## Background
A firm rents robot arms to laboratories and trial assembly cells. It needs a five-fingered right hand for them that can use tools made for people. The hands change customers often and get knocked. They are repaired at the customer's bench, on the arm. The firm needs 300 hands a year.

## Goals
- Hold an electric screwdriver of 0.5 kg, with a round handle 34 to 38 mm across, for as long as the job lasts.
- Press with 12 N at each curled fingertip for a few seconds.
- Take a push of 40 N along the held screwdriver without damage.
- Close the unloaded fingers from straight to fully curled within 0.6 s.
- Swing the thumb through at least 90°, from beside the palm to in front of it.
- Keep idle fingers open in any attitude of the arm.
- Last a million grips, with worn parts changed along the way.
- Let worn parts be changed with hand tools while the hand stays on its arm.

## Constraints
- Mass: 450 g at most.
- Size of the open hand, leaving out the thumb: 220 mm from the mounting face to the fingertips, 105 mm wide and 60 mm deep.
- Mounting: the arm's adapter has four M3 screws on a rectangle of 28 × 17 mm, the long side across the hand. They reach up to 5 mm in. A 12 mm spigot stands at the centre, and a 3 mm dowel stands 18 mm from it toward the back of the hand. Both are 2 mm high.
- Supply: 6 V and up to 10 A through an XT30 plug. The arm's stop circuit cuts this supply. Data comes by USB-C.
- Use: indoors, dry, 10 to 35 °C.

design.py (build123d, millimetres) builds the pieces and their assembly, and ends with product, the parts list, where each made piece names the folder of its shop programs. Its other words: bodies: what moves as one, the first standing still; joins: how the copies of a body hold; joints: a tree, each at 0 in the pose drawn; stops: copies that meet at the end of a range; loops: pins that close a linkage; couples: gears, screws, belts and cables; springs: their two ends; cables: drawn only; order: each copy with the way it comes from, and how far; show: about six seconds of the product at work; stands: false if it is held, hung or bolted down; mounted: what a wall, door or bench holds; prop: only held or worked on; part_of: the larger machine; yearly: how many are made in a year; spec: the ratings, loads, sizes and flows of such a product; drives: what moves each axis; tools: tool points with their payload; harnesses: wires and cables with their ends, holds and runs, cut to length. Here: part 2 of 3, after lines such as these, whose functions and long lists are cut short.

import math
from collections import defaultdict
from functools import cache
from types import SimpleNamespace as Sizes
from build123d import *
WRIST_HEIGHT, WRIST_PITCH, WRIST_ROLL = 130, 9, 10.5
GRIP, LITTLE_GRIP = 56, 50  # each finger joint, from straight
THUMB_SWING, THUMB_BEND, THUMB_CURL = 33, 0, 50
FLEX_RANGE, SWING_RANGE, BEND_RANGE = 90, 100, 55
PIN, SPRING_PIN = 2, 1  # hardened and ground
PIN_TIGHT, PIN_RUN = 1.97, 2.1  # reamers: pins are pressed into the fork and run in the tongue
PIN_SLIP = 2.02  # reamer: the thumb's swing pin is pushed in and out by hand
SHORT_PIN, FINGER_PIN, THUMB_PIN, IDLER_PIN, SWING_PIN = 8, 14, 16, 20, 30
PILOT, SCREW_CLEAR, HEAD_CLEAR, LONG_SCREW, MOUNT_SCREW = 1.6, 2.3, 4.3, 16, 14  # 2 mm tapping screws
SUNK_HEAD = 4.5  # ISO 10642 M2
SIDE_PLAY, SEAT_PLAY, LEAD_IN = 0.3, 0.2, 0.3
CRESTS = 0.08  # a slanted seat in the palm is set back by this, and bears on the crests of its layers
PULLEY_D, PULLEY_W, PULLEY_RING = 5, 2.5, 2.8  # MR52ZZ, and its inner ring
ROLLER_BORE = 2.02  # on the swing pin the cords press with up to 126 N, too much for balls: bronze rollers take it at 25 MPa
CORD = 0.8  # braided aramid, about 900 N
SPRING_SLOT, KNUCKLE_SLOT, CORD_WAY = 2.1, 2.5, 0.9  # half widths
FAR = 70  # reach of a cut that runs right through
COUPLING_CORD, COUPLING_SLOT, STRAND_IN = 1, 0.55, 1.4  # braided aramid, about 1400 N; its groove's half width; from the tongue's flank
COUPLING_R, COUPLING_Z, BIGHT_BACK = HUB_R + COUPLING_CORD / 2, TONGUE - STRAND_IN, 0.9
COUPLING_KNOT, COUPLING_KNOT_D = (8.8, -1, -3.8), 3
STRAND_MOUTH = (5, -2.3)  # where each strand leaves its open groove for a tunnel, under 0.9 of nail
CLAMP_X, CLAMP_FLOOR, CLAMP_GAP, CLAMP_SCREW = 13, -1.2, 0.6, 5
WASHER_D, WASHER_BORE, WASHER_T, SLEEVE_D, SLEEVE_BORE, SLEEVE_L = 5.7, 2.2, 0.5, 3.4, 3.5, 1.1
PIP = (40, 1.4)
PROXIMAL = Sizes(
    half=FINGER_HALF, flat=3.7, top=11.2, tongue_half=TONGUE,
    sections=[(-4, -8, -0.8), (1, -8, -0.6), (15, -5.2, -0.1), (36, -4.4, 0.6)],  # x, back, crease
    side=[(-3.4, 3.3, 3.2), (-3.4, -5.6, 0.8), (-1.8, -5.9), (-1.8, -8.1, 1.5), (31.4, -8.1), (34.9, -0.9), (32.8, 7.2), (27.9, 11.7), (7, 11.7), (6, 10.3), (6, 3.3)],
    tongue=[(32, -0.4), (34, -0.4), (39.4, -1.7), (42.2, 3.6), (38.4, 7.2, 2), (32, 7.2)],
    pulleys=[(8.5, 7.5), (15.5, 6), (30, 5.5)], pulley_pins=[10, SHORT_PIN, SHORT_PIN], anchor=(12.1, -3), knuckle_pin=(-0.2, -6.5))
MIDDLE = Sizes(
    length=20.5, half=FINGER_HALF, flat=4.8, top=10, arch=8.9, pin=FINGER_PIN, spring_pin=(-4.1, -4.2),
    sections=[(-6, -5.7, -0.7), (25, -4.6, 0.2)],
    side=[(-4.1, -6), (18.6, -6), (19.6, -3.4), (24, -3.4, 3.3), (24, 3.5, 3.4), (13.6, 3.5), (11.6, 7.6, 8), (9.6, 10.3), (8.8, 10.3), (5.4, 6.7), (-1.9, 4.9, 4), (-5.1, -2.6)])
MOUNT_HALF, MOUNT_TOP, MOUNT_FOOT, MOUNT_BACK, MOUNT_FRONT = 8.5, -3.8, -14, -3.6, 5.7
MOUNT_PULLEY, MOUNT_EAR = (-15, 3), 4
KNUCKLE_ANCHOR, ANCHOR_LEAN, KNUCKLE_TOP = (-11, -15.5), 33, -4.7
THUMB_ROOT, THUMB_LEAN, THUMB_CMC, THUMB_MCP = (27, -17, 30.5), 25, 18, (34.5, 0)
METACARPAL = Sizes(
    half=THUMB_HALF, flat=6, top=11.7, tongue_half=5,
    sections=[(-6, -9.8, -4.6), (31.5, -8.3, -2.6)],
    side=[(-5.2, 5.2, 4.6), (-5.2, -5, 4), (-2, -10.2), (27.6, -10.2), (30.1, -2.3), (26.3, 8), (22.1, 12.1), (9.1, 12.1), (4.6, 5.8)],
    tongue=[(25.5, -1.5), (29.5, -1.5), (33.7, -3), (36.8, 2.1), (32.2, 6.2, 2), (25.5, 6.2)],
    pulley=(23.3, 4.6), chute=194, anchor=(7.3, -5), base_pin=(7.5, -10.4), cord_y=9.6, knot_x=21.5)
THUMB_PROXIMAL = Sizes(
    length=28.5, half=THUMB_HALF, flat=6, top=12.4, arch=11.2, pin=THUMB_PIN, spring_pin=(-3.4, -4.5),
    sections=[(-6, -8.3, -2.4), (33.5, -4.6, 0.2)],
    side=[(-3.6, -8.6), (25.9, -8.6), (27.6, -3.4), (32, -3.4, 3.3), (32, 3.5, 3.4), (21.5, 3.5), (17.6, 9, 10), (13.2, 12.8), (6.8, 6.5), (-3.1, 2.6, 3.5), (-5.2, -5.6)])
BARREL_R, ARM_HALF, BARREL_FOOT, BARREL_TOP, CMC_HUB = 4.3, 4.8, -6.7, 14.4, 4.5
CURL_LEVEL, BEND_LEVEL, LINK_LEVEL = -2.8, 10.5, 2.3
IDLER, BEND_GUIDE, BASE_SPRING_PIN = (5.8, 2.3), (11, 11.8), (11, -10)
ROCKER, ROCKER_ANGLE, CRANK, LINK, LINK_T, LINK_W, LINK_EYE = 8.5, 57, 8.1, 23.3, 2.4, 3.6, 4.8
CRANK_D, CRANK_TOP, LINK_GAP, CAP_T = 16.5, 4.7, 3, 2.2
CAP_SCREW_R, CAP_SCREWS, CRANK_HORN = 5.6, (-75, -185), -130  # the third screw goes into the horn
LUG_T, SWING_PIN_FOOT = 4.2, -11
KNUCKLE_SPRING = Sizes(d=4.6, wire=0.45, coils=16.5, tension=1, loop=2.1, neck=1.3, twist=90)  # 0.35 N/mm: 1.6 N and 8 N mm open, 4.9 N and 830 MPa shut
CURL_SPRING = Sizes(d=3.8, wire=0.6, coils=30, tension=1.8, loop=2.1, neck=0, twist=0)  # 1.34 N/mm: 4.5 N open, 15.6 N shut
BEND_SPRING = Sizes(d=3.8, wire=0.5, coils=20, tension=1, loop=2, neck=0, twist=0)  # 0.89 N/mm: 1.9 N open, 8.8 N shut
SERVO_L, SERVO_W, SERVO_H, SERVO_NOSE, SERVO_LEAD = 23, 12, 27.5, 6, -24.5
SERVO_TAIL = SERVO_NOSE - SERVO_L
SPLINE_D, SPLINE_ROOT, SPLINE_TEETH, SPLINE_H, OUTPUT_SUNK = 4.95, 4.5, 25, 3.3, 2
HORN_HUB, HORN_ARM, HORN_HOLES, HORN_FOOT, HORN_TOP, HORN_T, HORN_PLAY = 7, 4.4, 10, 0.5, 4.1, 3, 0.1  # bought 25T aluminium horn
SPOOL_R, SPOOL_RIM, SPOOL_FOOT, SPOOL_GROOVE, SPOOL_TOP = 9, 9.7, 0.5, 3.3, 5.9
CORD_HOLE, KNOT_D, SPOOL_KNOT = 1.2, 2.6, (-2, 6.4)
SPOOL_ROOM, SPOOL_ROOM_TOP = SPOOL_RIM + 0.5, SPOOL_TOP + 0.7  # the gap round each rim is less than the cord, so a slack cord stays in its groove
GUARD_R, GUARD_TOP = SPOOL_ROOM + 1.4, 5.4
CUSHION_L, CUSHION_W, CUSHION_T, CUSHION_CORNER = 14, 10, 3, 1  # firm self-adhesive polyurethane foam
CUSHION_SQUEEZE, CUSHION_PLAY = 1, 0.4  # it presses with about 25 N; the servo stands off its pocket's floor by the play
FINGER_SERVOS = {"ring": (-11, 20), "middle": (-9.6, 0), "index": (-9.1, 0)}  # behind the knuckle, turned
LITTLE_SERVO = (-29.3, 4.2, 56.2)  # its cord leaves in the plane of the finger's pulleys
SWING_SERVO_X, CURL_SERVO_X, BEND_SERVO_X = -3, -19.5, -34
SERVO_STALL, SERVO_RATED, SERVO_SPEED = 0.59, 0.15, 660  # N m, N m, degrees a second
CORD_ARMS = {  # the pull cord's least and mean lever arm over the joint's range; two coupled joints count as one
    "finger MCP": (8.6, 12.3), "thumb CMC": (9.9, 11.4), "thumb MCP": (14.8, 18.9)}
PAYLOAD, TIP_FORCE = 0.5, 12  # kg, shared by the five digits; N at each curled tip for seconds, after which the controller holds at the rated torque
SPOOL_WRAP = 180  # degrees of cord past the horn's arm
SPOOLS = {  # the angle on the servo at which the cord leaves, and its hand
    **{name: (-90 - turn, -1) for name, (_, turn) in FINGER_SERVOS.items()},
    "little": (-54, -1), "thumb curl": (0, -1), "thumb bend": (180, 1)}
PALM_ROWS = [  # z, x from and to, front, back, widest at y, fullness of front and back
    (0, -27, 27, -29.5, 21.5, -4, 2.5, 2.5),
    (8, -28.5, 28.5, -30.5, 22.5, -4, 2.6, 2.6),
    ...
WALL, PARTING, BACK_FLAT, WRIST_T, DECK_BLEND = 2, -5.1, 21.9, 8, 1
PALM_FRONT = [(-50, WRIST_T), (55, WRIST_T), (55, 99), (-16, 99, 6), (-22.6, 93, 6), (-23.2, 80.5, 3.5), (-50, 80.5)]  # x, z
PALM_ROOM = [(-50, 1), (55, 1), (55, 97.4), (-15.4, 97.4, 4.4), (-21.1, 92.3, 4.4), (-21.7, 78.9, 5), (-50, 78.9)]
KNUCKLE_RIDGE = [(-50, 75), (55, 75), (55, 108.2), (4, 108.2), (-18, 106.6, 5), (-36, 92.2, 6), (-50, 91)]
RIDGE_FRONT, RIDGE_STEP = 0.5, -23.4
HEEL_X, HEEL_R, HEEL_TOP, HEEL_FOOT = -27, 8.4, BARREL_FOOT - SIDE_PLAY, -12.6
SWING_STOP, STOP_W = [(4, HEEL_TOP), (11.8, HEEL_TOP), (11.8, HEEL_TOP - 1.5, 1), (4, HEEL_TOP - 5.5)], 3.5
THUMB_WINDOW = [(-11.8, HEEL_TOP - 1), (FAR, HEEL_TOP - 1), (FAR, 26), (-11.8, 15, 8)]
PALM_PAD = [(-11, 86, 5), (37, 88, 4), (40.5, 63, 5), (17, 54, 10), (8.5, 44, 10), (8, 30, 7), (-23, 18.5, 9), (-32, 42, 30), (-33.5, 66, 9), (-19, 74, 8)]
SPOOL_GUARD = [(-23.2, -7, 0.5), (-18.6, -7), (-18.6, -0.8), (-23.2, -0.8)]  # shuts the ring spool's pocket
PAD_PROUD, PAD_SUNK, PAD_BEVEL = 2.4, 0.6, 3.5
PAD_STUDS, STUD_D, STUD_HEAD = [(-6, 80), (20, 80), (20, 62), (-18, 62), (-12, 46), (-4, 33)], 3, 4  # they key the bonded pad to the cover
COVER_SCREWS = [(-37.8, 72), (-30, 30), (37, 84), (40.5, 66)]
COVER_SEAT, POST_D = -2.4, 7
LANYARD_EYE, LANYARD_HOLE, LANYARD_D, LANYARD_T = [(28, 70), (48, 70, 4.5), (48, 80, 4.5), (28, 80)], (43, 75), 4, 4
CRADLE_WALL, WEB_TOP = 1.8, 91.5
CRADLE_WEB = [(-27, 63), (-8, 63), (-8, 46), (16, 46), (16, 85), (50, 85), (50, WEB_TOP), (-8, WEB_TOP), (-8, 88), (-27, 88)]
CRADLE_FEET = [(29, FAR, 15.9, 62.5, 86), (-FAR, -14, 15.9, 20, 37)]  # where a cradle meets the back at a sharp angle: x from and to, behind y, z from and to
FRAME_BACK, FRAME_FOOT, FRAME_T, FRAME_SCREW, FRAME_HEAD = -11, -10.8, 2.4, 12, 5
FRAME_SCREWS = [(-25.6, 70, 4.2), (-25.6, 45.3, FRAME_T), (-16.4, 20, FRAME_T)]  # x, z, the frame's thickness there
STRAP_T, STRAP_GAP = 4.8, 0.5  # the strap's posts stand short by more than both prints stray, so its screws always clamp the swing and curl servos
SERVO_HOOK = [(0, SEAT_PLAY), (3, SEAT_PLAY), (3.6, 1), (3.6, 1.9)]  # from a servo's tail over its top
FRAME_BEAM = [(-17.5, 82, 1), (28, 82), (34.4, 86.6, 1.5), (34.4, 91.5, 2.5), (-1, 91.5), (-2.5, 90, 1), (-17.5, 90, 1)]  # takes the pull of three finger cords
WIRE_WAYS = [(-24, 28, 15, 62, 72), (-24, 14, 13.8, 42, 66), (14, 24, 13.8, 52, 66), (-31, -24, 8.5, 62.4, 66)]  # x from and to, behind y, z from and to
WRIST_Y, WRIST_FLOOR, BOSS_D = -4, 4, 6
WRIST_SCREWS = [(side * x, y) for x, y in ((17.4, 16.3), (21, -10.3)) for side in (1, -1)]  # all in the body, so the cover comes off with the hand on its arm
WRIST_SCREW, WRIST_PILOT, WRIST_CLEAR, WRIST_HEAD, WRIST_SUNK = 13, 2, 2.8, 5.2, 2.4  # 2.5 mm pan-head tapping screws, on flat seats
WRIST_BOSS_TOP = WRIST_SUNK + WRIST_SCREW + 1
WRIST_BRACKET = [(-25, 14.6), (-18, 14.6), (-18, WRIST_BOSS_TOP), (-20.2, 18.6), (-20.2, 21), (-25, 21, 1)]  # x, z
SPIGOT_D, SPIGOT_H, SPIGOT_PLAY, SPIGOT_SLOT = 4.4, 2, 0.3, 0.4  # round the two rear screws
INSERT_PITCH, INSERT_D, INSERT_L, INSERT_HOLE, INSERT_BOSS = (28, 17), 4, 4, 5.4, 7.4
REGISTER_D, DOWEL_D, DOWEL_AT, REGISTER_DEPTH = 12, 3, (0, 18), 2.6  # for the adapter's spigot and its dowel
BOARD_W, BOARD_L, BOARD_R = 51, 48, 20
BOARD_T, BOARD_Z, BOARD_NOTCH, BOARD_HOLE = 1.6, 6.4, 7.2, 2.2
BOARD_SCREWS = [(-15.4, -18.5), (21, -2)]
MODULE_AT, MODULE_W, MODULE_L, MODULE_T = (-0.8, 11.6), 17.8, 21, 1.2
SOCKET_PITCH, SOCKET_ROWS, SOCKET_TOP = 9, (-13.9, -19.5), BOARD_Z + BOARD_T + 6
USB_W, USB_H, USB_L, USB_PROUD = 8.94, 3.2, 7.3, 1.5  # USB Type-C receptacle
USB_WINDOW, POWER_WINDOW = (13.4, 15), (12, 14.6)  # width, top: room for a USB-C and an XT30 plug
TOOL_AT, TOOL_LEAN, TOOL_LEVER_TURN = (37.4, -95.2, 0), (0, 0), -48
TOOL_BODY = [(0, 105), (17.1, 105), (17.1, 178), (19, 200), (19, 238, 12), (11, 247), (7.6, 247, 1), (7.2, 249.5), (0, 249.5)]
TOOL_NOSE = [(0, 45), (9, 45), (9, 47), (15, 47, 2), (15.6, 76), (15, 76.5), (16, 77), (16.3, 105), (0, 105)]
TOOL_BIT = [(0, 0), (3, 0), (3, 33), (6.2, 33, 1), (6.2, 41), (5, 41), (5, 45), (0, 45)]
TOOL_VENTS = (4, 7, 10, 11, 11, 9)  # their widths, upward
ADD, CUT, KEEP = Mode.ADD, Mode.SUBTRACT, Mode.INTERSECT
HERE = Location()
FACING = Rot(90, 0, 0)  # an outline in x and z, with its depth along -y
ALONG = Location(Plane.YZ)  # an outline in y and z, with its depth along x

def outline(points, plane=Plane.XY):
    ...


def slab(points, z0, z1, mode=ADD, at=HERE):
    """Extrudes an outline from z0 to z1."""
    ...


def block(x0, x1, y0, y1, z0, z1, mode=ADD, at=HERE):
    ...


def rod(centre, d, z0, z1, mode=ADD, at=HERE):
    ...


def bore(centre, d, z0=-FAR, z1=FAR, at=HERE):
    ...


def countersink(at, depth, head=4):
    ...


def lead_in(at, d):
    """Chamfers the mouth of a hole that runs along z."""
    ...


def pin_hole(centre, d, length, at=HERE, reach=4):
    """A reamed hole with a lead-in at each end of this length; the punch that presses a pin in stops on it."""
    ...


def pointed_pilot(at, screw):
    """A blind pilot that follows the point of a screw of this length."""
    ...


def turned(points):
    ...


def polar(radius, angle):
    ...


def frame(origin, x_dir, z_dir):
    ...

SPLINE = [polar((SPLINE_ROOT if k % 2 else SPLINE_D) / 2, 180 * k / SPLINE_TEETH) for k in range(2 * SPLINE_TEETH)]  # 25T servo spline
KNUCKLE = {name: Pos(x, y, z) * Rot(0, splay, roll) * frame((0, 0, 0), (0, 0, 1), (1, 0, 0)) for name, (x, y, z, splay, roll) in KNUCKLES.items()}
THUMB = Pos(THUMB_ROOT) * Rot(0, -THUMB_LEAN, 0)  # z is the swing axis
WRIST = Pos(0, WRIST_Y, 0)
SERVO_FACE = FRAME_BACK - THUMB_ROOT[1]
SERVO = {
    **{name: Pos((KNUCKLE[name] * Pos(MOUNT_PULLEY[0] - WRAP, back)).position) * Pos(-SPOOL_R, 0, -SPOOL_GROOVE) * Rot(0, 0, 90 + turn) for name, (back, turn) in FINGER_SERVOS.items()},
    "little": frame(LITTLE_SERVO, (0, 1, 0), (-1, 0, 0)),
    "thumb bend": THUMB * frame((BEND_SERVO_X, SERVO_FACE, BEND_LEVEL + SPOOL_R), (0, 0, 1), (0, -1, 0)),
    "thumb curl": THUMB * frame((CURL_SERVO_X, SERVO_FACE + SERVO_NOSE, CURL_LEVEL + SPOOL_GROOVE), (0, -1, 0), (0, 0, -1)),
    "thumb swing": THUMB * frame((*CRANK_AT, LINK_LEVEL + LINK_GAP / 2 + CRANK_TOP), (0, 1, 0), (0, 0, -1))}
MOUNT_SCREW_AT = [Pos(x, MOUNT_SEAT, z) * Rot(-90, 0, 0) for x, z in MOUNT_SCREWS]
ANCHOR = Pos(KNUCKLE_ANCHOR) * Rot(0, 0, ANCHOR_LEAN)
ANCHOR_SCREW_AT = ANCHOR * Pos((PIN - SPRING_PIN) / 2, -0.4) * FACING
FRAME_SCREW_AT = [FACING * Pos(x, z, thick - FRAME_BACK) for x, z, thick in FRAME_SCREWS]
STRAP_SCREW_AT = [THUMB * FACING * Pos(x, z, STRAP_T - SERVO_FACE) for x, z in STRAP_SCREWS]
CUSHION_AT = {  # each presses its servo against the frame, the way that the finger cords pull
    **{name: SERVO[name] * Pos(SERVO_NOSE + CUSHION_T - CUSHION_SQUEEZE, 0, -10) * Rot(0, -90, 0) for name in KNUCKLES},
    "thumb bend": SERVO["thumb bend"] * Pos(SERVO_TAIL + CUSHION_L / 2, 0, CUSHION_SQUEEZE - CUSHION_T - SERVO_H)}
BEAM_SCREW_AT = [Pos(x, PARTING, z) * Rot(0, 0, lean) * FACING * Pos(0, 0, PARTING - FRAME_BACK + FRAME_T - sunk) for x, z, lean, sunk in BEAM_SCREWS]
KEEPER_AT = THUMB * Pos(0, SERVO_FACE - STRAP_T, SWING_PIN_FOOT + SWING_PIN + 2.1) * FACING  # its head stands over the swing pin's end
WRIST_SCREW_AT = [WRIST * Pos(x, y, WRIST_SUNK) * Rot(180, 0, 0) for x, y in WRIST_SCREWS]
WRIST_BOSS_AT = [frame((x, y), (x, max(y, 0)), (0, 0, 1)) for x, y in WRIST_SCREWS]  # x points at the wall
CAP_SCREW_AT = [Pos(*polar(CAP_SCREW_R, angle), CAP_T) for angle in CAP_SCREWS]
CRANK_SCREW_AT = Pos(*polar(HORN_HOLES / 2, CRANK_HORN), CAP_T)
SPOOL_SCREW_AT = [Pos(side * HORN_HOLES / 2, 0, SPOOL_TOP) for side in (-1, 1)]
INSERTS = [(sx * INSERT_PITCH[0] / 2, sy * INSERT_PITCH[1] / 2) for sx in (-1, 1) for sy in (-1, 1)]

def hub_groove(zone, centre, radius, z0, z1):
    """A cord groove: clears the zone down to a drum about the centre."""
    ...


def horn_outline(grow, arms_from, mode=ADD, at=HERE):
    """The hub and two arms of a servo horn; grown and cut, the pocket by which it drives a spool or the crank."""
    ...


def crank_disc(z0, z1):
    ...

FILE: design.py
@cache
def make_crank_cap():
    with BuildPart() as part:
        crank_disc(0, CAP_T)
        bore((0, 0), HEAD_CLEAR)
        countersink(CRANK_SCREW_AT, CAP_T, SUNK_HEAD)
        for at in CAP_SCREW_AT:
            countersink(at, CAP_T)
    return part.part


@cache
def make_swing_link():
    with BuildPart() as part:
        block(0, LINK, -LINK_W / 2, LINK_W / 2, -LINK_T / 2, LINK_T / 2)
        for x in (0, LINK):
            rod((x, 0), LINK_EYE, -LINK_T / 2, LINK_T / 2)
            bore((x, 0), PIN_RUN)
            lead_in(Pos(x, 0, LINK_T / 2) * Rot(180, 0, 0), PIN_RUN)
    return part.part


# ---------------------------------------------------------------- palm

def palm_section(z, x0, x1, front, back, widest, full_front, full_back, grow):
    points = []
    for k in range(32):
        c, s = polar(1, 90 + 360 * k / 32)
        full, deep = (full_back, back - widest) if s > 0 else (full_front, widest - front)
        reach = (abs(c) ** full + abs(s) ** full) ** (-1 / full)
        points.append(Vector((x0 + x1) / 2 + ((x1 - x0) / 2 + grow) * c * reach, widest + (deep + grow) * s * reach, z))
    return Face(Wire(Edge.make_spline(points, periodic=True, parameters=list(range(33)))))


@cache
def palm_skin(grow=0):
    with BuildPart() as part:
        loft([palm_section(*row, grow) for row in PALM_ROWS])
    return part.part


@cache
def palm_shell():
    """Body and cover as one hollow shell, with the solid ridge behind the finger mounts."""
    with BuildPart() as room:
        add(palm_skin(-WALL))
        slab(PALM_ROOM, -FAR, FAR, KEEP, FACING)
    with BuildPart() as part:
        slab(KNUCKLE_RIDGE, -FAR, -PARTING, at=FACING)
        block(RIDGE_STEP, FAR, -FAR, RIDGE_FRONT, 0, 2 * FAR, CUT)
        slab(PALM_FRONT, -FAR, FAR, at=FACING)
        add(palm_skin(), mode=KEEP)
        add(room.part, mode=CUT)
    return part.part


def cover_zone(gap):
    """What the cover takes of the shell: the front less the heel, and the deck between the mounts."""
    with BuildPart() as part:
        block(-FAR, FAR, -FAR, PARTING, 0, 2 * FAR)
        block(RIDGE_STEP + gap, 37 - gap, PARTING, RIDGE_FRONT - gap, 88 + gap, 2 * FAR)
        block(HEEL_X - gap, FAR, -FAR, FAR, -FAR, HEEL_TOP + gap, CUT, THUMB)
    return part.part


def servo_block(at, grow, mode=ADD, nose=0, tail=0, top=0, foot=0):
    block(SERVO_TAIL - grow - tail, SERVO_NOSE + grow + nose, -SERVO_W / 2 - grow, SERVO_W / 2 + grow, -SERVO_H - grow - foot, grow + top, mode, at)


def mount_seat(at):
    half = MOUNT_HALF + SEAT_PLAY
    block(MOUNT_FOOT - 1.9, 10, MOUNT_BACK - CRESTS, MOUNT_FRONT + SIDE_PLAY, -half, half, CUT, at)


def palm_fittings():
    """Servo cradles, screw posts and the thumb's lower lug, as far as they lie inside the skin."""
    with BuildPart() as part:
        for name, at in SERVO.items():
            to_back = {"thumb bend": {"foot": 12}, "thumb curl": {"tail": 12}}.get(name, {"nose": 12, "top": -CRADLE_WALL})
            servo_block(at, CRADLE_WALL, **to_back)
        slab(CRADLE_WEB, -FAR, FAR, at=FACING)
        for x0, x1, y, z0, z1 in CRADLE_FEET:
            block(x0, x1, y, FAR, z0, z1)
        block(SERVO_TAIL, 20, CURL_SERVO_X - SWING_SERVO_X, 0, -20, 0, at=SERVO["thumb swing"])  # one wall between the swing and curl servos
        # Guards behind the little finger's spool and the curl spool
        block(SERVO_TAIL, 20, -4, GUARD_R, 0, 15, at=SERVO["little"])
        block(SERVO_TAIL, SERVO_NOSE, 0, GUARD_R, -CRADLE_WALL, 0, at=SERVO["little"])
        slab([(0, -4), (0, GUARD_R), (-GUARD_R, GUARD_R, GUARD_R - 1), (-GUARD_R, -4)], -CRADLE_WALL, GUARD_TOP, at=SERVO["thumb curl"])
        block(-FAR, FAR, -FAR, PARTING, 0, 2 * FAR, CUT)
        for name in (*FINGER_SERVOS, "little", "thumb swing"):
            block(0, 20, -4, 4, -SERVO_H, 9 - SERVO_H, CUT, SERVO[name])
        for x0, x1, y, z0, z1 in WIRE_WAYS:
            block(x0, x1, y, FAR, z0, z1, CUT)
        for x, z, _ in FRAME_SCREWS:
            rod((x, z), BOSS_D, -8, -FRAME_FOOT, at=FACING)
        block(-28, -23.2, PARTING, 8, 45.3, 49)  # web from the little finger's cradle to its lower post
        for at in STRAP_SCREW_AT:
            rod((0, 0), BOSS_D, -STRAP_T - SERVO_L, -STRAP_T - STRAP_GAP, at=at)
        for x, z in COVER_SCREWS:
            wall_boss(POST_D, -FAR, -PARTING, FACING * Pos(x, z) * Rot(0, 0, 0 if x > 0 else 180))
        for at in WRIST_BOSS_AT[:3]:
            wall_boss(BOSS_D, WRIST_T, WRIST_BOSS_TOP, WRIST * at)
        block(1.6, FAR, -10, BOSS_D / 2, WRIST_T + 1, 20, at=WRIST * WRIST_BOSS_AT[2])  # ties the third to the thumb's lower lug
        # The fourth stands inside the cover, on a bracket and a shelf over the power socket
        (x, y), (_, low), (_, high) = WRIST_SCREWS[3], WRIST_BRACKET[0], WRIST_BRACKET[-2]
        rod((x, y), BOSS_D, WRIST_T, WRIST_BOSS_TOP, at=WRIST)
        slab(WRIST_BRACKET, 0, BOSS_D / 2 - y, at=WRIST * FACING)
        slab([(-27, FRAME_FOOT), (-13, FRAME_FOOT), (-11, PARTING), (-11, FAR), (-FAR, FAR), (-FAR, PARTING), (-28, PARTING)], low, high)
        slab([(-4.5, 9), (-4.5, -1), (-10, -6), (-11, -15), (25, -15), (25, 9)], HEEL_TOP - LUG_T, HEEL_TOP, at=THUMB)
        block(-3.4, 0, -2.6, 2.6, -STRAP_T - SERVO_L, FRAME_BACK - PARTING - STRAP_T, at=STRAP_SCREW_AT[1])  # web from the swing servo's cradle to its post
        block(-13, -6, RIDGE_FRONT, FAR, 97, 98)  # floor under the ring finger's spring screw
        add(palm_skin(-WALL / 2), mode=KEEP)
    return part.part


def wall_boss(d, z0, z1, at, mode=ADD):
    """A round boss that runs on along x into the wall."""
    slab([(-d / 2, -d / 2, d / 2 - 0.1), (10, -d / 2), (10, d / 2), (-d / 2, d / 2, d / 2 - 0.1)], z0, z1, mode, at)


@cache
def make_palm_body():
    with BuildPart() as part:
        add(palm_shell())
        add(cover_zone(0), mode=CUT)
        block(-FAR, FAR, BACK_FLAT, FAR, 0, 2 * FAR, CUT)  # it is printed on this face
        add(palm_fittings())
        slab(LANYARD_EYE, -BACK_FLAT, LANYARD_T - BACK_FLAT, at=FACING)
        bore(LANYARD_HOLE, LANYARD_D, -FAR, LANYARD_T + 1 - BACK_FLAT, FACING)  # stops short of the palm's side
        slab([(RIDGE_STEP, 88), (-8, 88), (-8, WEB_TOP), (37, WEB_TOP), (37, 2 * FAR), (RIDGE_STEP, 2 * FAR)], -RIDGE_FRONT, 1 - PARTING, CUT, FACING)
        # The thumb's spring lug sweeps round the lower lug, and its flanks stop on a buttress at each end of this groove
        slab(SWING_STOP, THUMB_ROOT[1] - PARTING - 1, 1 - ARM_HALF, at=THUMB * FACING)
        slab(SWING_STOP, ARM_HALF - 1, ARM_HALF + STOP_W, at=THUMB * Rot(0, 0, -SWING_RANGE) * FACING)
        flank = ARM_HALF + SEAT_PLAY  # a degree past each end of the range
        shut = [tuple((Rot(0, 0, -SWING_RANGE) * Pos(x, -flank)).position)[:2] for x in (5, 30)]
        add(hub_groove([(0, 0), *shut, (30, -30), (30, flank), (5, flank)], (0, 0), HEEL_R - SEAT_PLAY, HEEL_FOOT, 0).moved(THUMB), mode=CUT)
        # The swing pin stands on a shoulder, over a hole to push it out by
        add(THUMB * turned([(0, HEEL_FOOT), (BARREL_R, HEEL_FOOT), (HEEL_R, HEEL_TOP - 1.2), (HEEL_R, HEEL_TOP), (0, HEEL_TOP)]))
        bore((0, 0), PIN_RUN, SWING_PIN_FOOT, 0, THUMB)
        bore((0, 0), CORD_HOLE, -25, 0, THUMB)
        lead_in(THUMB * Pos(0, 0, HEEL_TOP) * Rot(180, 0, 0), PIN_RUN)
        # Servo pockets, open toward the cover
        for name, at in SERVO.items():
            if name == "thumb bend":
                servo_block(at, SEAT_PLAY, CUT, foot=CUSHION_PLAY - SEAT_PLAY, top=5)
                block(0, SERVO_NOSE + 4, -SERVO_W / 2 - SEAT_PLAY, 3.5, -SERVO_H - CUSHION_PLAY, 0, CUT, at)
            elif name == "thumb curl":
                servo_block(at, SEAT_PLAY, CUT, tail=-SEAT_PLAY, nose=5)
                bore((0, 0), 2 * SPOOL_ROOM, 0, SPOOL_ROOM_TOP, at)
            else:
                servo_block(at, SEAT_PLAY, CUT, tail=8, nose=(CUSHION_PLAY if name in CUSHION_AT else 0) - SEAT_PLAY, foot=1 if name == "ring" else 0)
                side, corner, top = (CRANK_D / 2 + 0.5, 2, 10.5) if name == "thumb swing" else (SPOOL_ROOM, 10, SPOOL_ROOM_TOP)
                slab([(-20, -side), (SPOOL_ROOM, -side, corner), (SPOOL_ROOM, SPOOL_ROOM, corner), (-20, SPOOL_ROOM)], 0, top, CUT, at)
        # A recess for each foam pad; the little finger's opens into the ring servo's pocket
        along, across = CUSHION_L / 2 + SEAT_PLAY, CUSHION_W / 2 + SEAT_PLAY
        for name, at in CUSHION_AT.items():
            block(-along, along, -SERVO_W / 2 - SEAT_PLAY if name == "little" else -across, across, 0, CUSHION_T, CUT, at)
        block(-20, -7, -SPOOL_ROOM - 3, SPOOL_ROOM + 1.5, 0, SPOOL_ROOM_TOP, CUT, SERVO["ring"])
        block(-4, 4, -SPOOL_ROOM - 1.5, 0, 0, SPOOL_ROOM_TOP, CUT, SERVO["middle"])
        # Finger seats, each with a slot for the knuckle spring and a step on which its screw keeps its loop
        seat = [tuple((ANCHOR * Pos(corner)).position)[:2] for corner in ((-1.6, 0.5), (2.3, 0.5), (2.3, 3))]
        for at in KNUCKLE.values():
            mount_seat(at)
            slab([(5, -8.2), (5, 8.2), (MOUNT_BACK, 8.2), (-8.6, 4.6), (-8.6, -4.6), (MOUNT_BACK, -8.2)], KNUCKLE_TOP, 15, CUT, at * ALONG)
            slab([(seat[0][0], -35), *seat, (KNUCKLE_TOP, -6.6), (15, -6.6), (15, -35)], -KNUCKLE_SLOT, KNUCKLE_SLOT, CUT, at)
            pointed_pilot(at * ANCHOR_SCREW_AT, 6)
            for screw in MOUNT_SCREW_AT:
                pointed_pilot(at * screw, MOUNT_SCREW)
        block(MOUNT_FOOT, 0, MOUNT_BACK - CRESTS, 0.5, 0, FAR, CUT, KNUCKLE["index"])  # the index finger's seat runs out through the side
        block(-10, 0, MOUNT_BACK - CRESTS, 0.5, -FAR, 0, CUT, KNUCKLE["little"])  # and so does the top of the little finger's
        for at in FRAME_SCREW_AT + STRAP_SCREW_AT:
            bore((0, 0), PILOT, -FRAME_SCREW - 1, 0, at)
        for at in BEAM_SCREW_AT:
            pointed_pilot(at, LONG_SCREW)
        for centre in COVER_SCREWS:
            bore(centre, SCREW_CLEAR, at=FACING)
            bore(centre, HEAD_CLEAR, -FAR, -COVER_SEAT, FACING)
        for at in WRIST_SCREW_AT[:2]:
            add(at * Pos(0, 0, WRIST_SUNK - WRIST_T) * turned([(0, -1), (SPIGOT_D / 2, -1), (SPIGOT_D / 2, SPIGOT_H - LEAD_IN), (SPIGOT_D / 2 - LEAD_IN, SPIGOT_H), (0, SPIGOT_H)]))
        for at in WRIST_SCREW_AT:
            bore((0, 0), WRIST_PILOT, WRIST_SUNK - WRIST_BOSS_TOP, 0, at)
        socket_windows()
    return part.part


def socket_windows():
    for (width, top), at in ((USB_WINDOW, Pos(MODULE_AT[0], 0) * Rot(0, 0, 180)), (POWER_WINDOW, Rot(0, 0, -90))):
        slab([(-width / 2, WRIST_T - 0.7, 1), (width / 2, WRIST_T - 0.7, 1), (width / 2, top, 1.5), (-width / 2, top, 1.5)], 22, 40, CUT, WRIST * at * FACING)


def pad_rims(inset, proud, y):
    """The palm pad's outline, drawn in by inset: on the plane at y, and standing proud of the skin."""
    edges = outline(PALM_PAD, Plane.XZ).wire().order_edges()
    spots = [[edge @ t + (edge % t).cross(Vector(0, inset, 0)) for t in (0, 0.25, 0.5, 0.75, 1)] for edge in edges]
    skin = palm_skin(proud).faces().sort_by(SortBy.AREA)[-1]
    depths = lambda p: y, lambda p: min(hit.Y for hit, _ in skin.find_intersection_points(Axis(p, (0, -1, 0))))
    return [Wire([Edge.make_spline([(p.X, depth(p), p.Z) for p in row], parameters=list(range(5))) for row in spots]) for depth in depths]


@cache
def make_palm_cover():
    with BuildPart() as bosses:
        for centre in COVER_SCREWS:
            rod(centre, BOSS_D, -PARTING, FAR, at=FACING)
        add(palm_skin(-WALL * 0.7), mode=KEEP)
    with BuildPart() as recess:
        extrude(offset(outline(PALM_PAD, Plane.XZ.offset(10)), SEAT_PLAY / 2, mode=Mode.PRIVATE), amount=24, dir=(0, -1, 0))
        add(palm_skin(-PAD_SUNK), mode=CUT)
    with BuildPart() as part:
        add(palm_shell())
        add(cover_zone(SEAT_PLAY), mode=KEEP)
        # The palm's face is blended into the deck
        fillet([edge for edge in part.faces().sort_by(SortBy.AREA)[-1].edges() if edge.center().Z > 80 and edge.center().Y < PARTING - 1], DECK_BLEND)
        add(bosses.part)
        slab(SPOOL_GUARD, 90.7, 96.8)
        add(recess.part, mode=CUT)
        for centre in PAD_STUDS:
            bore(centre, STUD_D, 10, FAR, FACING)
        slab(THUMB_WINDOW, -FAR, FAR, CUT, THUMB * FACING)
        for at in KNUCKLE.values():
            mount_seat(at)
            block(MOUNT_PULLEY[0] - 3.8, 0, -6, 9, -MOUNT_EAR - 1.3, MOUNT_EAR + 1.3, CUT, at)
        for name in FINGER_SERVOS:
            bore((0, 0), 2 * SPOOL_ROOM, -4, SPOOL_ROOM_TOP + 3, SERVO[name])
        servo_block(SERVO["ring"], SIDE_PLAY, CUT)
        for centre in COVER_SCREWS:
            bore(centre, PILOT, 0, 6.3 - PARTING, FACING)
        socket_windows()
    return part.part


@cache
def palm_pad_blank():
    """Its edge is bevelled all round, so that no fingertip hooks behind it."""
    with BuildPart() as part:
        add(Solid.make_loft([*pad_rims(0, 0, -10), *reversed(pad_rims(PAD_BEVEL, PAD_PROUD + 0.3, -36))], ruled=True))
        add(palm_skin(PAD_PROUD), mode=KEEP)
    return part.part


def palm_pad_seat():
    """All that lies behind the palm pad and its studs."""
    with BuildPart() as part:
        add(palm_skin(-PAD_SUNK))
        for x, z in PAD_STUDS:
            rim = [(x + dx, 0, z + dz) for dx, dz in (polar(STUD_D / 2, 45 * k) for k in range(8))]
            inside = max(min(hit.Y for hit, _ in palm_skin(-WALL).find_intersection_points(Axis(p, (0, -1, 0)))) for p in rim)
            stud = turned([(0, -2), (1.2, -2), (STUD_HEAD / 2, -0.5), (STUD_HEAD / 2, -0.2), (STUD_D / 2, 0), (STUD_D / 2, 6), (0, 6)])
            add(FACING * Pos(x, z, -inside) * stud, mode=CUT)
    return part.part


@cache
def make_palm_pad():
    with BuildPart() as part:
        add(palm_pad_blank())
        add(palm_pad_seat(), mode=CUT)
    return part.part


def servo_clamp(tail):
    """A rib that bears on a servo's tail and hooks over its top."""
    with BuildPart() as part:
        slab([(-10, 2 - SERVO_H), (0, 2 - SERVO_H), *SERVO_HOOK, (-10, SERVO_HOOK[-1][1])], -5.5, 5.5, at=tail * FACING)
        block(tail.position.X - 3, tail.position.X + 3, FRAME_BACK - FRAME_T, FAR, 0, 2 * FAR, KEEP)
    return part.part

@cache
def make_servo_frame():
    """Holds all seven servos in their pockets, guards the thumb's spools, and holds the top of the thumb's swing pin."""
    def leaning(x, z, *radius):
        point = (THUMB * Pos(x, 0, z)).position
        return point.X, point.Z, *radius

    lug, lug_top, front = BARREL_TOP + SIDE_PLAY, SWING_PIN_FOOT + SWING_PIN, FRAME_T - FRAME_BACK
    x, y, z = LITTLE_SERVO
    with BuildPart() as part:
        slab([(28, 85), (-17.5, 85), (-17.5, 75.5, 2), (-29, 73.5, 3), (-29, 42, 4), (-23.5, 26.5, 4), (-19.7, 22.5), (-19.7, 18.8, 2), leaning(-45, 4, 2),
              leaning(-11, 4, 2), leaning(-11, lug), leaning(11, lug, 2), (28, 58)], -FRAME_BACK, front, at=FACING)
        for screw in FRAME_SCREWS:
            rod(screw[:2], FRAME_HEAD, -FRAME_FOOT, front, at=FACING)
        # A deep beam across the finger servos, with a screw beside each; a thick saddle over the little finger's
        slab(FRAME_BEAM, CRESTS - PARTING, front, at=FACING)
        slab([(x - 1.9, z - 8, 1), (-8, z - 8), (x + SERVO_H + 2, z - 4), (x + SERVO_H + 2, z + 8, 2), (-21, 72.5, 3), (-28.6, 72.5, 3), (-28.6, z + 10), (x - 1.9, z + 8)], -FRAME_BACK, FRAME_T - y - SERVO_TAIL, at=FACING)
        for name in (*FINGER_SERVOS, "little"):
            servo_block(SERVO[name], SEAT_PLAY, CUT, tail=-SEAT_PLAY)
            add(servo_clamp(SERVO[name] * Pos(SERVO_TAIL, 0)))
        block(-10, -3, SERVO["middle"].position.Y + SERVO_TAIL, 0, 80, WEB_TOP, CUT)  # between these two servos there is room for the screw alone
        # This hook keeps the swing servo from sliding toward its crank
        slab([(-FRAME_T, -7), (0, -7), *SERVO_HOOK, (-FRAME_T, SERVO_HOOK[-1][1])], 2.2, 9, at=SERVO["thumb swing"] * Pos(SERVO_TAIL, 0) * FACING)
        # The strap across the swing and curl servos carries the lug for the swing pin and the screw that keeps it in
        slab([(-25, 12), (-6, 12, 1), (-6, lug), (9.6, lug, 1), (9.6, 24, 2), (-13, 24), (-15, 21.5), (-25, 21.5)], -SERVO_FACE, STRAP_T - SERVO_FACE, at=THUMB * FACING)
        slab([(-6, SERVO_FACE), (-3.6, -3.6, 3.4), (3.6, -3.6, 3.4), (3.9, SERVO_FACE)], lug, lug_top, at=THUMB)
        # A collar round the bend spool, slotted for its cord, and a bridge that keeps the leads off that cord
        rod((0, 0), 2 * GUARD_R, 0, GUARD_TOP, at=SERVO["thumb bend"])
        block(-22, -14.5, 0, SERVO_FACE, BEND_LEVEL - 3, BEND_LEVEL + 3, at=THUMB)
        block(BEND_SERVO_X + 3.4, -22, -1, SERVO_FACE - FRAME_T, BEND_LEVEL - 3, BEND_LEVEL + CORD_WAY, CUT, THUMB)
        block(-23, -14, 1.6, SERVO_FACE - FRAME_T, BEND_LEVEL - CORD_WAY, BEND_LEVEL + CORD_WAY, CUT, THUMB)
        # A shoe in front of the curl spool, which clears the board's sockets on its way in
        with BuildPart():
            block(SERVO_NOSE, SERVO_NOSE + FRAME_T, 6.6, GUARD_R, -5, GUARD_TOP, at=SERVO["thumb curl"])
            block(1, SERVO_NOSE, 6.6, GUARD_R, SIDE_PLAY, GUARD_TOP, at=SERVO["thumb curl"])
            bore((0, 0), 2 * SPOOL_ROOM, 0, FAR, SERVO["thumb curl"])
            block(-FAR, FAR, -FAR, FAR, 0, SOCKET_TOP + SIDE_PLAY, CUT)
        pin_hole((0, 0), PIN_SLIP, lug_top - lug, THUMB * Pos(0, 0, (lug + lug_top) / 2), reach=0.1)
        bore((0, 0), PILOT, -FAR, 0, KEEPER_AT)
        bore((0, 0), 2 * SPOOL_ROOM, at=SERVO["thumb bend"])
        bore(leaning(CURL_SERVO_X, CURL_LEVEL + SPOOL_GROOVE - SERVO_LEAD + 3), 10, at=FACING)  # the curl servo's plug passes here
        for at in FRAME_SCREW_AT + STRAP_SCREW_AT:
            bore((0, 0), SCREW_CLEAR, at=at)
        for at in BEAM_SCREW_AT:
            countersink(at, 10)
            bore((0, 0), HEAD_CLEAR, 0, 10, at)
    return part.part


@cache
def make_servo_pad():
    with BuildPart() as part:
        with BuildSketch():
            RectangleRounded(CUSHION_L, CUSHION_W, CUSHION_CORNER)
        extrude(amount=CUSHION_T)
    return part.part


def board_outline(grow):
    return [(sx * (BOARD_W / 2 + grow), sy * (BOARD_L / 2 + grow), BOARD_R + grow) for sx, sy in ((1, 1), (-1, 1), (-1, -1), (1, -1))]


@cache
def make_wrist_piece():
    with BuildPart() as room:
        slab(board_outline(SIDE_PLAY), BOARD_Z, WRIST_T + 1, at=WRIST)
        slab(board_outline(-0.8), WRIST_FLOOR, BOARD_Z, at=WRIST)
        for at in WRIST_BOSS_AT:
            wall_boss(BOARD_NOTCH - 2 * SIDE_PLAY, 0, FAR, WRIST * at, CUT)
        # The inserts' bosses carry the board where no lead comes through it
        for centre in INSERTS:
            bore(centre, INSERT_BOSS, 0, BOARD_Z, WRIST)
        for centre in BOARD_SCREWS:
            bore(centre, 4.8, 0, BOARD_Z, WRIST)
    with BuildPart() as part:
        add(palm_skin())
        block(-FAR, FAR, -FAR, FAR, WRIST_T, 2 * FAR, CUT)
        add(room.part, mode=CUT)
        for centre, d, depth in [((0, 0), REGISTER_D, REGISTER_DEPTH), (DOWEL_AT, DOWEL_D, REGISTER_DEPTH), *[(centre, INSERT_D, INSERT_HOLE) for centre in INSERTS]]:
            bore(centre, d, 0, depth, WRIST)
            lead_in(WRIST * Pos(centre), d)
        for centre in BOARD_SCREWS:
            bore(centre, PILOT, 1.4, FAR, WRIST)
        for at in WRIST_SCREW_AT:
            with Locations(at * Pos(0, 0, WRIST_SUNK)):
                CounterBoreHole(WRIST_CLEAR / 2, WRIST_HEAD / 2, WRIST_SUNK, WRIST_T)
        # The first spigot locates the palm; the other stands in a slot that points at it
        with BuildSketch(Plane(WRIST).offset(WRIST_T)):
            with Locations(WRIST_SCREWS[0]):
                Circle((SPIGOT_D + SPIGOT_PLAY) / 2)
            with Locations(WRIST_SCREWS[1]):
                SlotCenterToCenter(SPIGOT_SLOT, SPIGOT_D + SPIGOT_PLAY)
        extrude(amount=-SPIGOT_H - SEAT_PLAY, mode=CUT)
        socket_windows()
    return part.part


@cache
def make_servo_board():
    with BuildPart() as part:
        slab(board_outline(0), 0, BOARD_T)
        for at in WRIST_BOSS_AT:
            wall_boss(BOARD_NOTCH, 0, BOARD_T, at, CUT)
        for centre in BOARD_SCREWS:
            bore(centre, BOARD_HOLE)
    return part.part



def span(ends):
    return (Vector(ends[1]) - Vector(ends[0])).length


def fitted_length(spring, ends):
    return span(ends) + SPRING_PIN + 2 * spring.wire


def free_length(spring):
    return (spring.coils + 3) * spring.wire + 2 * spring.loop + spring.neck


def knuckle_ends(angle):
    return KNUCKLE_ANCHOR, (Rot(0, 0, angle) * Pos(PROXIMAL.knuckle_pin)).position


def curl_ends(angle):
    return PROXIMAL.anchor, (Pos(PIP) * Rot(0, 0, angle) * Pos(MIDDLE.spring_pin)).position


THUMB_CURL_ENDS = METACARPAL.anchor, (Pos(THUMB_MCP) * Rot(0, 0, THUMB_CURL) * Pos(THUMB_PROXIMAL.spring_pin)).position
THUMB_BEND_ENDS = BASE_SPRING_PIN, (Pos(THUMB_CMC, 0) * Rot(0, 0, THUMB_BEND) * Pos(METACARPAL.base_pin)).position


def extension_spring(spring, ends):
    length, mean, loop = fitted_length(spring, ends), spring.d - spring.wire, spring.loop + spring.wire
    with BuildPart() as part:
        rod((0, 0), spring.d, loop + spring.neck, length - loop)
        chamfer(part.edges().filter_by(GeomType.CIRCLE), spring.wire / 2)
        bore((0, 0), mean - spring.wire, spring.d + spring.wire + spring.neck, length - spring.d - spring.wire)
        bore((0, 0), spring.wire * 2)
        if spring.neck:
            rod((1.4 * spring.wire, 0), 0.9 * spring.wire, loop, loop + spring.neck + spring.wire, at=Rot(0, 0, spring.twist))
        for z, twist in (((loop + spring.wire) / 2, spring.twist), (length - (loop + spring.wire) / 2, 0)):
            with Locations(Rot(0, 0, twist) * FACING * Pos(0, z)):
                Torus(loop / 2, spring.wire / 2 - 0.01)
    return part.part


@cache
def make_knuckle_spring():
    return extension_spring(KNUCKLE_SPRING, knuckle_ends(GRIP))


@cache
def make_little_knuckle_spring():
    return extension_spring(KNUCKLE_SPRING, knuckle_ends(LITTLE_GRIP))


@cache
def make_finger_return_spring():
    return extension_spring(CURL_SPRING, curl_ends(GRIP))


@cache
def make_little_return_spring():
    return extension_spring(CURL_SPRING, curl_ends(LITTLE_GRIP))


@cache
def make_thumb_return_spring():
    return extension_spring(CURL_SPRING, THUMB_CURL_ENDS)


@cache
def make_thumb_base_spring():
    return extension_spring(BEND_SPRING, THUMB_BEND_ENDS)


# ---------------------------------------------------------------- bought parts

@cache
def make_servo_case():
    with BuildPart() as part:
        servo_block(HERE, 0)
        fillet(part.edges().filter_by(Axis.Z), 1)
        for seam in (-6, -21):  # gear cover, motor housing, board cover
            with BuildSketch(Plane.XY.offset(seam)):
                with Locations((SERVO_NOSE - SERVO_L / 2, 0)):
                    Rectangle(SERVO_L + 1, SERVO_W + 1)
                    RectangleRounded(SERVO_L - 0.4, SERVO_W - 0.4, 0.8, mode=CUT)
            extrude(amount=0.3, mode=CUT)
        bore((0, 0), 6.1, -OUTPUT_SUNK, 0)
    return part.part


@cache
def make_servo_output():
    with BuildPart() as part:
        rod((0, 0), 6, -OUTPUT_SUNK, 0)
        slab(SPLINE, 0, SPLINE_H)
        bore((0, 0), 2, SPLINE_H - 4.5, SPLINE_H)
    return part.part


@cache
def make_servo_horn():
    with BuildPart() as part:
        horn_outline(0, HORN_TOP - HORN_T)
        slab(SPLINE, 0, SPLINE_H, CUT)
        bore((0, 0), SCREW_CLEAR)
        for side in (-1, 1):
            bore((side * HORN_HOLES / 2, 0), 2)
    return part.part


@cache
def make_controller_module():
    """Its USB-C socket looks along +y."""
    mouth, middle = MODULE_L / 2 + USB_PROUD, MODULE_T + USB_H / 2
    with BuildPart() as part:
        with BuildSketch():
            RectangleRounded(MODULE_W, MODULE_L, 1.9)
        extrude(amount=MODULE_T)
        block(-6.2, 6.2, -7.5, 3, MODULE_T, MODULE_T + 2)
        for shrink, deep, mode in ((0, USB_L, ADD), (0.6, 6.5, CUT)):
            with BuildSketch(Plane.XZ.offset(-mouth)):
                with Locations((0, middle)):
                    RectangleRounded(USB_W - shrink, USB_H - shrink, 1.2)
            extrude(amount=deep, mode=mode)
        block(-3.35, 3.35, mouth - 6.6, mouth - 1.5, middle - 0.35, middle + 0.35)
    return part.part


@cache
def make_pulley():
    r, w = PULLEY_D / 2, PULLEY_W / 2
    face = [(PIN / 2, w), (PULLEY_RING / 2, w), (PULLEY_RING / 2, w - 0.15), (r - 0.4, w - 0.15), (r - 0.4, w), (r, w)]
    return turned(face + [(x, -z) for x, z in reversed(face)])


@cache
def make_swing_roller():
    with BuildPart() as part:
        Cylinder(PULLEY_D / 2, PULLEY_W)
        bore((0, 0), ROLLER_BORE)
        chamfer(part.edges().filter_by(GeomType.CIRCLE), 0.1)
    return part.part


@cache
def make_pin(d, length):
    with BuildPart() as part:
        rod((0, 0), d, 0, length)
        chamfer(part.edges().filter_by(GeomType.CIRCLE), d / 10)
    return part.part


def cross_screw(profile, top):
    with BuildPart() as part:
        add(turned(profile))
        for turn in (0, 90):
            slab([(-1.1, top + 0.1), (-0.4, top - 0.8), (0.4, top - 0.8), (1.1, top + 0.1)], -0.25, 0.25, CUT, Rot(0, 0, turn) * FACING)
    return part.part


@cache
def make_pan_screw(length):
    return cross_screw([(0, -length), (0.2, -length), (1, 1.6 - length), (1, 0), (1.9, 0), (1.9, 0.96), (1.3, 1.66), (0, 1.66)], 1.66)


@cache
def make_flat_screw(length):
    return cross_screw([(0, -length), (0.1, -length), (1, 2.4 - length), (1, -1), (2, 0), (0, 0)], 0)


@cache
def make_machine_screw(length):
    return cross_screw([(0, -length), (0.75, -length), (1, 0.24 - length), (1, 0), (2, 0), (2, 0.72), (1.2, 1.6), (0, 1.6)], 1.6)


@cache
def make_frame_screw():
    return cross_screw([(0, -FRAME_SCREW), (0.7, -FRAME_SCREW), (1, 0.6 - FRAME_SCREW), (1, 0), (FRAME_HEAD / 2, 0), (FRAME_HEAD / 2, 0.5), (1.8, 0.5), (1.3, 1.6), (0, 1.6)], 1.6)


@cache
def make_wrist_screw():
    return cross_screw([(0, -WRIST_SCREW), (0.25, -WRIST_SCREW), (1.25, 2 - WRIST_SCREW), (1.25, 0), (2.38, 0), (2.38, 1.2), (1.63, 2.07), (0, 2.07)], 2.07)


@cache
def make_sunk_screw(length):
    with BuildPart() as part:
        add(turned([(0, -length), (0.8, -length), (1, 0.2 - length), (1, 1 - SUNK_HEAD / 2), (SUNK_HEAD / 2, 0), (0, 0)]))
        slab([polar(0.75, 60 * k) for k in range(6)], -0.9, 0, CUT)
    return part.part


@cache
def make_wrist_insert():
    return turned([(1.5, 0), (1.5, -INSERT_L), (INSERT_D / 2, -INSERT_L), (INSERT_D / 2, 0)])


@cache
def make_screwdriver_body():
    with BuildPart() as part:
        add(turned(TOOL_BODY))
        for k, width in enumerate(TOOL_VENTS):
            block(17, 21, -width / 2, width / 2, -0.7, 0.7, CUT, Rot(0, 0, TOOL_LEVER_TURN - 88) * Pos(0, 0, 200 + 3 * k) * Rot(20, 0, 0))
        bore((2, 241), 7, 11, FAR, FACING)  # recess of a housing screw
    return part.part


@cache
def make_screwdriver_nose():
    with BuildPart() as part:
        add(turned(TOOL_NOSE))
        # Ticks of the torque ring
        with Locations((0, 0, 74.6)), PolarLocations(15.6, 24):
            Box(0.8, 0.6, 2, mode=CUT)
    return part.part


@cache
def make_screwdriver_bit():
    with BuildPart() as part:
        add(turned(TOOL_BIT))
        # Flutes of the chuck's sleeve
        with Locations((0, 0, 37)), PolarLocations(6.2, 16):
            Box(0.6, 0.7, 5, mode=CUT)
    return part.part


@cache
def make_screwdriver_lever():
    with BuildPart() as part:
        slab([(15, 184), (20, 184, 1), (21.2, 203, 6), (19.5, 209), (15, 209)], -6.5, 6.5, at=Rot(0, 0, TOOL_LEVER_TURN) * FACING)
        add(turned(TOOL_BODY), mode=CUT)
    return part.part


@cache
def make_screwdriver_hanger():
    with BuildPart() as part:
        with Locations(Pos(18, 0, 248) * Rot(25, -8, 0)):
            Torus(8, 0.9)
            with Locations(Pos(3.4, 0, 1.8) * Rot(25, 21, 0)):  # the ring on the bail
                Torus(4.5, 0.7)
        add(turned(TOOL_BODY), mode=CUT)
    return part.part


# ---------------------------------------------------------------- copies, joints and the order of assembly

HAND = Pos(0, 0, WRIST_HEIGHT) * Rot(-WRIST_PITCH, WRIST_ROLL, 0) * frame((0, 0, 0), (0, 0, 1), (0, -1, 0))
TOOL = Pos(TOOL_AT) * Rot(*TOOL_LEAN, 0)
places, bodies = defaultdict(list), defaultdict(list)
joins, joints, couples, springs, cords, drives, tools, loads, order = ([] for _ in range(9))


def point(at, *xyz):
    return list((HAND * at * Pos(xyz or (0, 0, 0))).position)


def way(at, *xyz):
    return list(Vector(point(at, *xyz)).sub(Vector(point(at))).normalized())


def copy(piece, body, at):
    places[piece].append(HAND * at)
    bodies[body].append(f"{piece}-{len(places[piece])}")
    return bodies[body][-1]


def put(steps, piece, body, at, come=(0, 0, 1), travel=25, **joined):
    """Adds a copy as the next step; come is the way it comes from, in its own frame."""
    name = copy(piece, body, at)
    steps.append({"put": [name], "from": way(at, *come), "travel": travel} if steps else {"put": [name]})
    joins.extend([name, other, how] for how, other in joined.items())
    return name


def put_group(steps, name, group, at, come, travel=40):
    steps += [{"group": name, "steps": group}, {"put": ["@" + name], "from": way(at, *come), "travel": travel}]


def put_pin(steps, length, body, at, into, side=1, d=PIN):
    return put(steps, f"Pin {d}x{length}", body, at * Pos(0, 0, -length / 2), (0, 0, side), length + 6, **{"press" if d == PIN else "glue": into})


def put_pulley(steps, length, body, at, into, come):
    """The pin is tight in both cheeks and a slip fit in the pulley, which floats between the lands."""
    put(steps, "Pulley bearing", body, at, come, 30)
    put_pin(steps, length, body, at, into)


def put_spring(steps, piece, spring, at, ends, fixed, moving, come=(1, 0, 0)):
    a, b = map(Vector, ends)
    along = (b - a).normalized()
    loop = along * (SPRING_PIN / 2 + spring.wire)
    name = put(steps, piece, fixed, at * frame(a - loop, along.cross(Vector(0, 0, 1)), along), come)
    springs.append({"copy": name, "from": [fixed, point(at, *(a - loop))], "to": [moving, point(at, *(b + loop))]})


def hinge(name, on, moves, at, now=None, travel=None):
    joints.append({"name": name, "type": "hinge", "on": on, "moves": moves, "at": point(at), "axis": way(at, 0, 0, 1), **({"range": [-now, travel - now]} if travel else {})})


def cord_over(plane, guides):
    """A taut cord in one plane. Each guide is (body, place, radius); the cord turns left round a positive radius."""
    centres = [(plane.inverse() * at).position for _, at, _ in guides]
    headings = [math.atan2(b.Y - a.Y, b.X - a.X) + math.asin((p[2] - q[2]) / math.hypot(b.X - a.X, b.Y - a.Y)) for a, b, p, q in zip(centres, centres[1:], guides, guides[1:])]
    through = []
    for (body, _, radius), c, h0, h1 in zip(guides, centres, headings[:1] + headings, headings + headings[-1:]):
        turn = math.copysign((math.copysign(1, radius) * (h1 - h0)) % math.tau, radius) if radius else 0
        steps = round(abs(turn) / 0.5)
        for h in [h0 + turn * k / steps for k in range(steps + 1)] if steps else [h0 + turn / 2]:
            through.append([body, point(plane, c.X + radius * math.sin(h), c.Y - radius * math.cos(h), c.Z), way(plane, math.cos(h), math.sin(h), 0)])
    return through


def crossing(through, digit):
    """Adds the point at which a cord runs through the middle link."""
    k = [body for body, _, _ in through].index(digit + " tip")
    return through[:k] + [[digit + " middle link", list((Vector(through[k - 1][1]) + Vector(through[k][1])) / 2), through[k][2]]] + through[k:]


def cord_on_spool(name, hand):
    """From its knot through the spool and round it to the angle at which the cord leaves; hand is 1 if it runs anticlockwise."""
    at, (knot_x, knot_y) = servo[name].at, SPOOL_KNOT
    start = -math.degrees(math.asin(knot_y / SPOOL_R))
    through = [[name + " spool", point(at, x, -hand * knot_y, SPOOL_GROOVE), way(at, 1, 0, 0)] for x in (knot_x, polar(SPOOL_R, start)[0] - CORD)]
    for k in range(10):
        on = at * Rot(0, 0, hand * (start + (SPOOL_WRAP - start) * k / 10))
        through.append([name + " spool", point(on, SPOOL_R, 0, SPOOL_GROOVE), way(on, 0, hand, 0)])
    return through


def pull_cord(name, through):
    cords.append({"d": CORD, "finish": "#d8c98a cord", "through": cord_on_spool(name, SPOOLS[name][1]) + through})


def coupling_cord(digit, hub, tip, strand):
    """From its knot in the nail along one side of the digit, round the first link's tongue, and back along the other into the clamp."""
    first, end = digit + " first link", digit + " tip"
    clamp, turn = tip * Pos(CLAMP_X, CLAMP_FLOOR - CLAMP_GAP / 2), (SLEEVE_D + COUPLING_CORD) / 2
    near, far = (crossing(cord_over(hub, [(first, hub * Pos(-COUPLING_R, -0.1, side * strand), 0), (first, hub * Pos(0, 0, side * strand), -COUPLING_R),
                                          (end, tip * Pos(0, 0, side * COUPLING_Z), COUPLING_R), (end, tip * Pos(*STRAND_MOUTH, side * COUPLING_Z), 0), (end, last, 0)]), digit)
                 for side, last in ((1, clamp * Pos(-turn, -0.4, COUPLING_Z)), (-1, tip * Pos(COUPLING_KNOT))))
    wrap = [[end, point(on, 0, 0, turn), way(on, 1, 0, 0)] for on in (clamp * Rot(0, angle, 0) for angle in range(30, 271, 40))]
    bight = [first, point(hub, -COUPLING_R, -BIGHT_BACK - COUPLING_CORD / 2, 0), way(hub, 0, 0, 1)]
    back = [[body, place, [-v for v in heading]] for body, place, heading in reversed(far[1:])]
    cords.append({"d": COUPLING_CORD, "finish": "white cord", "through": [*back, bight, *near[1:], *wrap]})


def spool_exit(name):
    return "palm", SERVO[name] * Rot(0, 0, SPOOLS[name][0]) * Pos(SPOOL_R, 0, SPOOL_GROOVE), 0


def put_servo(name, driven, turn):
    """A servo with its horn and its spool or crank, as a group's first steps; the horn's screw has a nylon patch."""
    at, body = SERVO[name] * Rot(0, 0, turn), f"{name} {driven.split()[-1].lower()}"
    horn = at * Rot(0, 0, CRANK_HORN if "crank" in body else 0)
    case, output = copy("Servo case", "palm", SERVO[name]), copy("Servo output", body, horn)
    steps = [{"put": [case, output]}]
    put(steps, "Servo horn", body, horn)
    driven = put(steps, driven, body, at)
    put(steps, "Horn screw", body, at * Pos(0, 0, CRANK_TOP if "crank" in body else HORN_TOP))
    hinge(body, "palm", body, at)  # no range of its own: a spool turns 275 degrees at most, the crank 107
    servo[name] = Sizes(case=case, output=output, driven=driven, at=at)
    return steps


def put_cord_servo(name):
    leaves, hand = SPOOLS[name]
    steps = put_servo(name, "Spool", leaves - hand * SPOOL_WRAP)
    for at in SPOOL_SCREW_AT:
        put(steps, "Spool screw", name + " spool", servo[name].at * at)
    put_group(order, name + " servo", steps, *((SERVO[name], (-1, 0, 0)) if name in FINGER_SERVOS else (HERE, (0, -1, 0))), 50)


def cord_drive(joint, name):
    """The servo drives the joint through its cord; the torque is that at the cord's least lever arm.
    The peak is at stall, but the controller holds the finger servos to 0.35 N m."""
    least, mean = (arm / SPOOL_R for arm in CORD_ARMS[" ".join(joint.split()[-2:])])
    drives.append({"joint": joint, "by": [servo[name].case, servo[name].output], "rated": round(SERVO_RATED * least, 3), "peak": round(SERVO_STALL * least, 2), "speed": round(SERVO_SPEED / mean)})
    couples.append({"follows": name + " spool", "drive": joint, "ratio": -SPOOLS[name][1] * mean, "cable": True})


def put_outer_links(steps, digit, names, sizes, hub, angle):
    """The two coupled outer joints of a digit; returns the places of their links."""
    (bridge_name, end_name, pad_name), (first, bridge, end), (inner, outer) = names, sizes, (("MCP", "IP") if digit == "thumb" else ("PIP", "DIP"))
    first_body, mid_body, end_body = (f"{digit} {part}" for part in ("first link", "middle link", "tip"))
    mid = hub * Rot(0, 0, angle)
    tip = mid * Pos(bridge.length, 0) * Rot(0, 0, angle)
    mid_link = put(steps, bridge_name, mid_body, mid, (1, -0.4, 0))
    put_pin(steps, bridge.pin, mid_body, mid, mid_link)
    tip_link = put(steps, end_name, end_body, tip, (1, -0.5, 0))
    put_pin(steps, bridge.pin, mid_body, tip, mid_link)
    seat = tip * Pos(CLAMP_X, CLAMP_FLOOR) * FACING
    put(steps, "Cord seat", end_body, seat, press=tip_link)  # melted in with a hot tip
    put(steps, "Cord washer", end_body, seat * Pos(0, 0, CLAMP_GAP))
    put(steps, "Cord screw", end_body, seat * Pos(0, 0, CLAMP_GAP + WASHER_T))
    pad = put(steps, pad_name, end_body, tip, (0, 1, 0), 12, glue=tip_link)
    hinge(f"{digit} {inner}", first_body, mid_body, mid, angle, FLEX_RANGE)
    hinge(f"{digit} {outer}", mid_body, end_body, tip, angle, FLEX_RANGE)
    couples.append({"follows": f"{digit} {outer}", "drive": f"{digit} {inner}", "ratio": 1, "cable": True})
    coupling_cord(digit, hub, tip, first.tongue_half - STRAND_IN)
    touch = point(tip, 15, end.top - 1, 0)
    tools.append({"on": pad, "at": touch, "payload_kg": PAYLOAD / 5})
    loads.append({"on": tip_link, "at": touch, "way": way(tip, 0, -1, 0), "newtons": TIP_FORCE})
    return Sizes(mid=mid, tip=tip, mid_link=mid_link, guides=[(end_body, tip * Pos(end.guide), -end.guide_r - CORD / 2), (end_body, tip * Pos(end.guide[0] + end.guide_r + CORD / 2, -2.5), 0)])
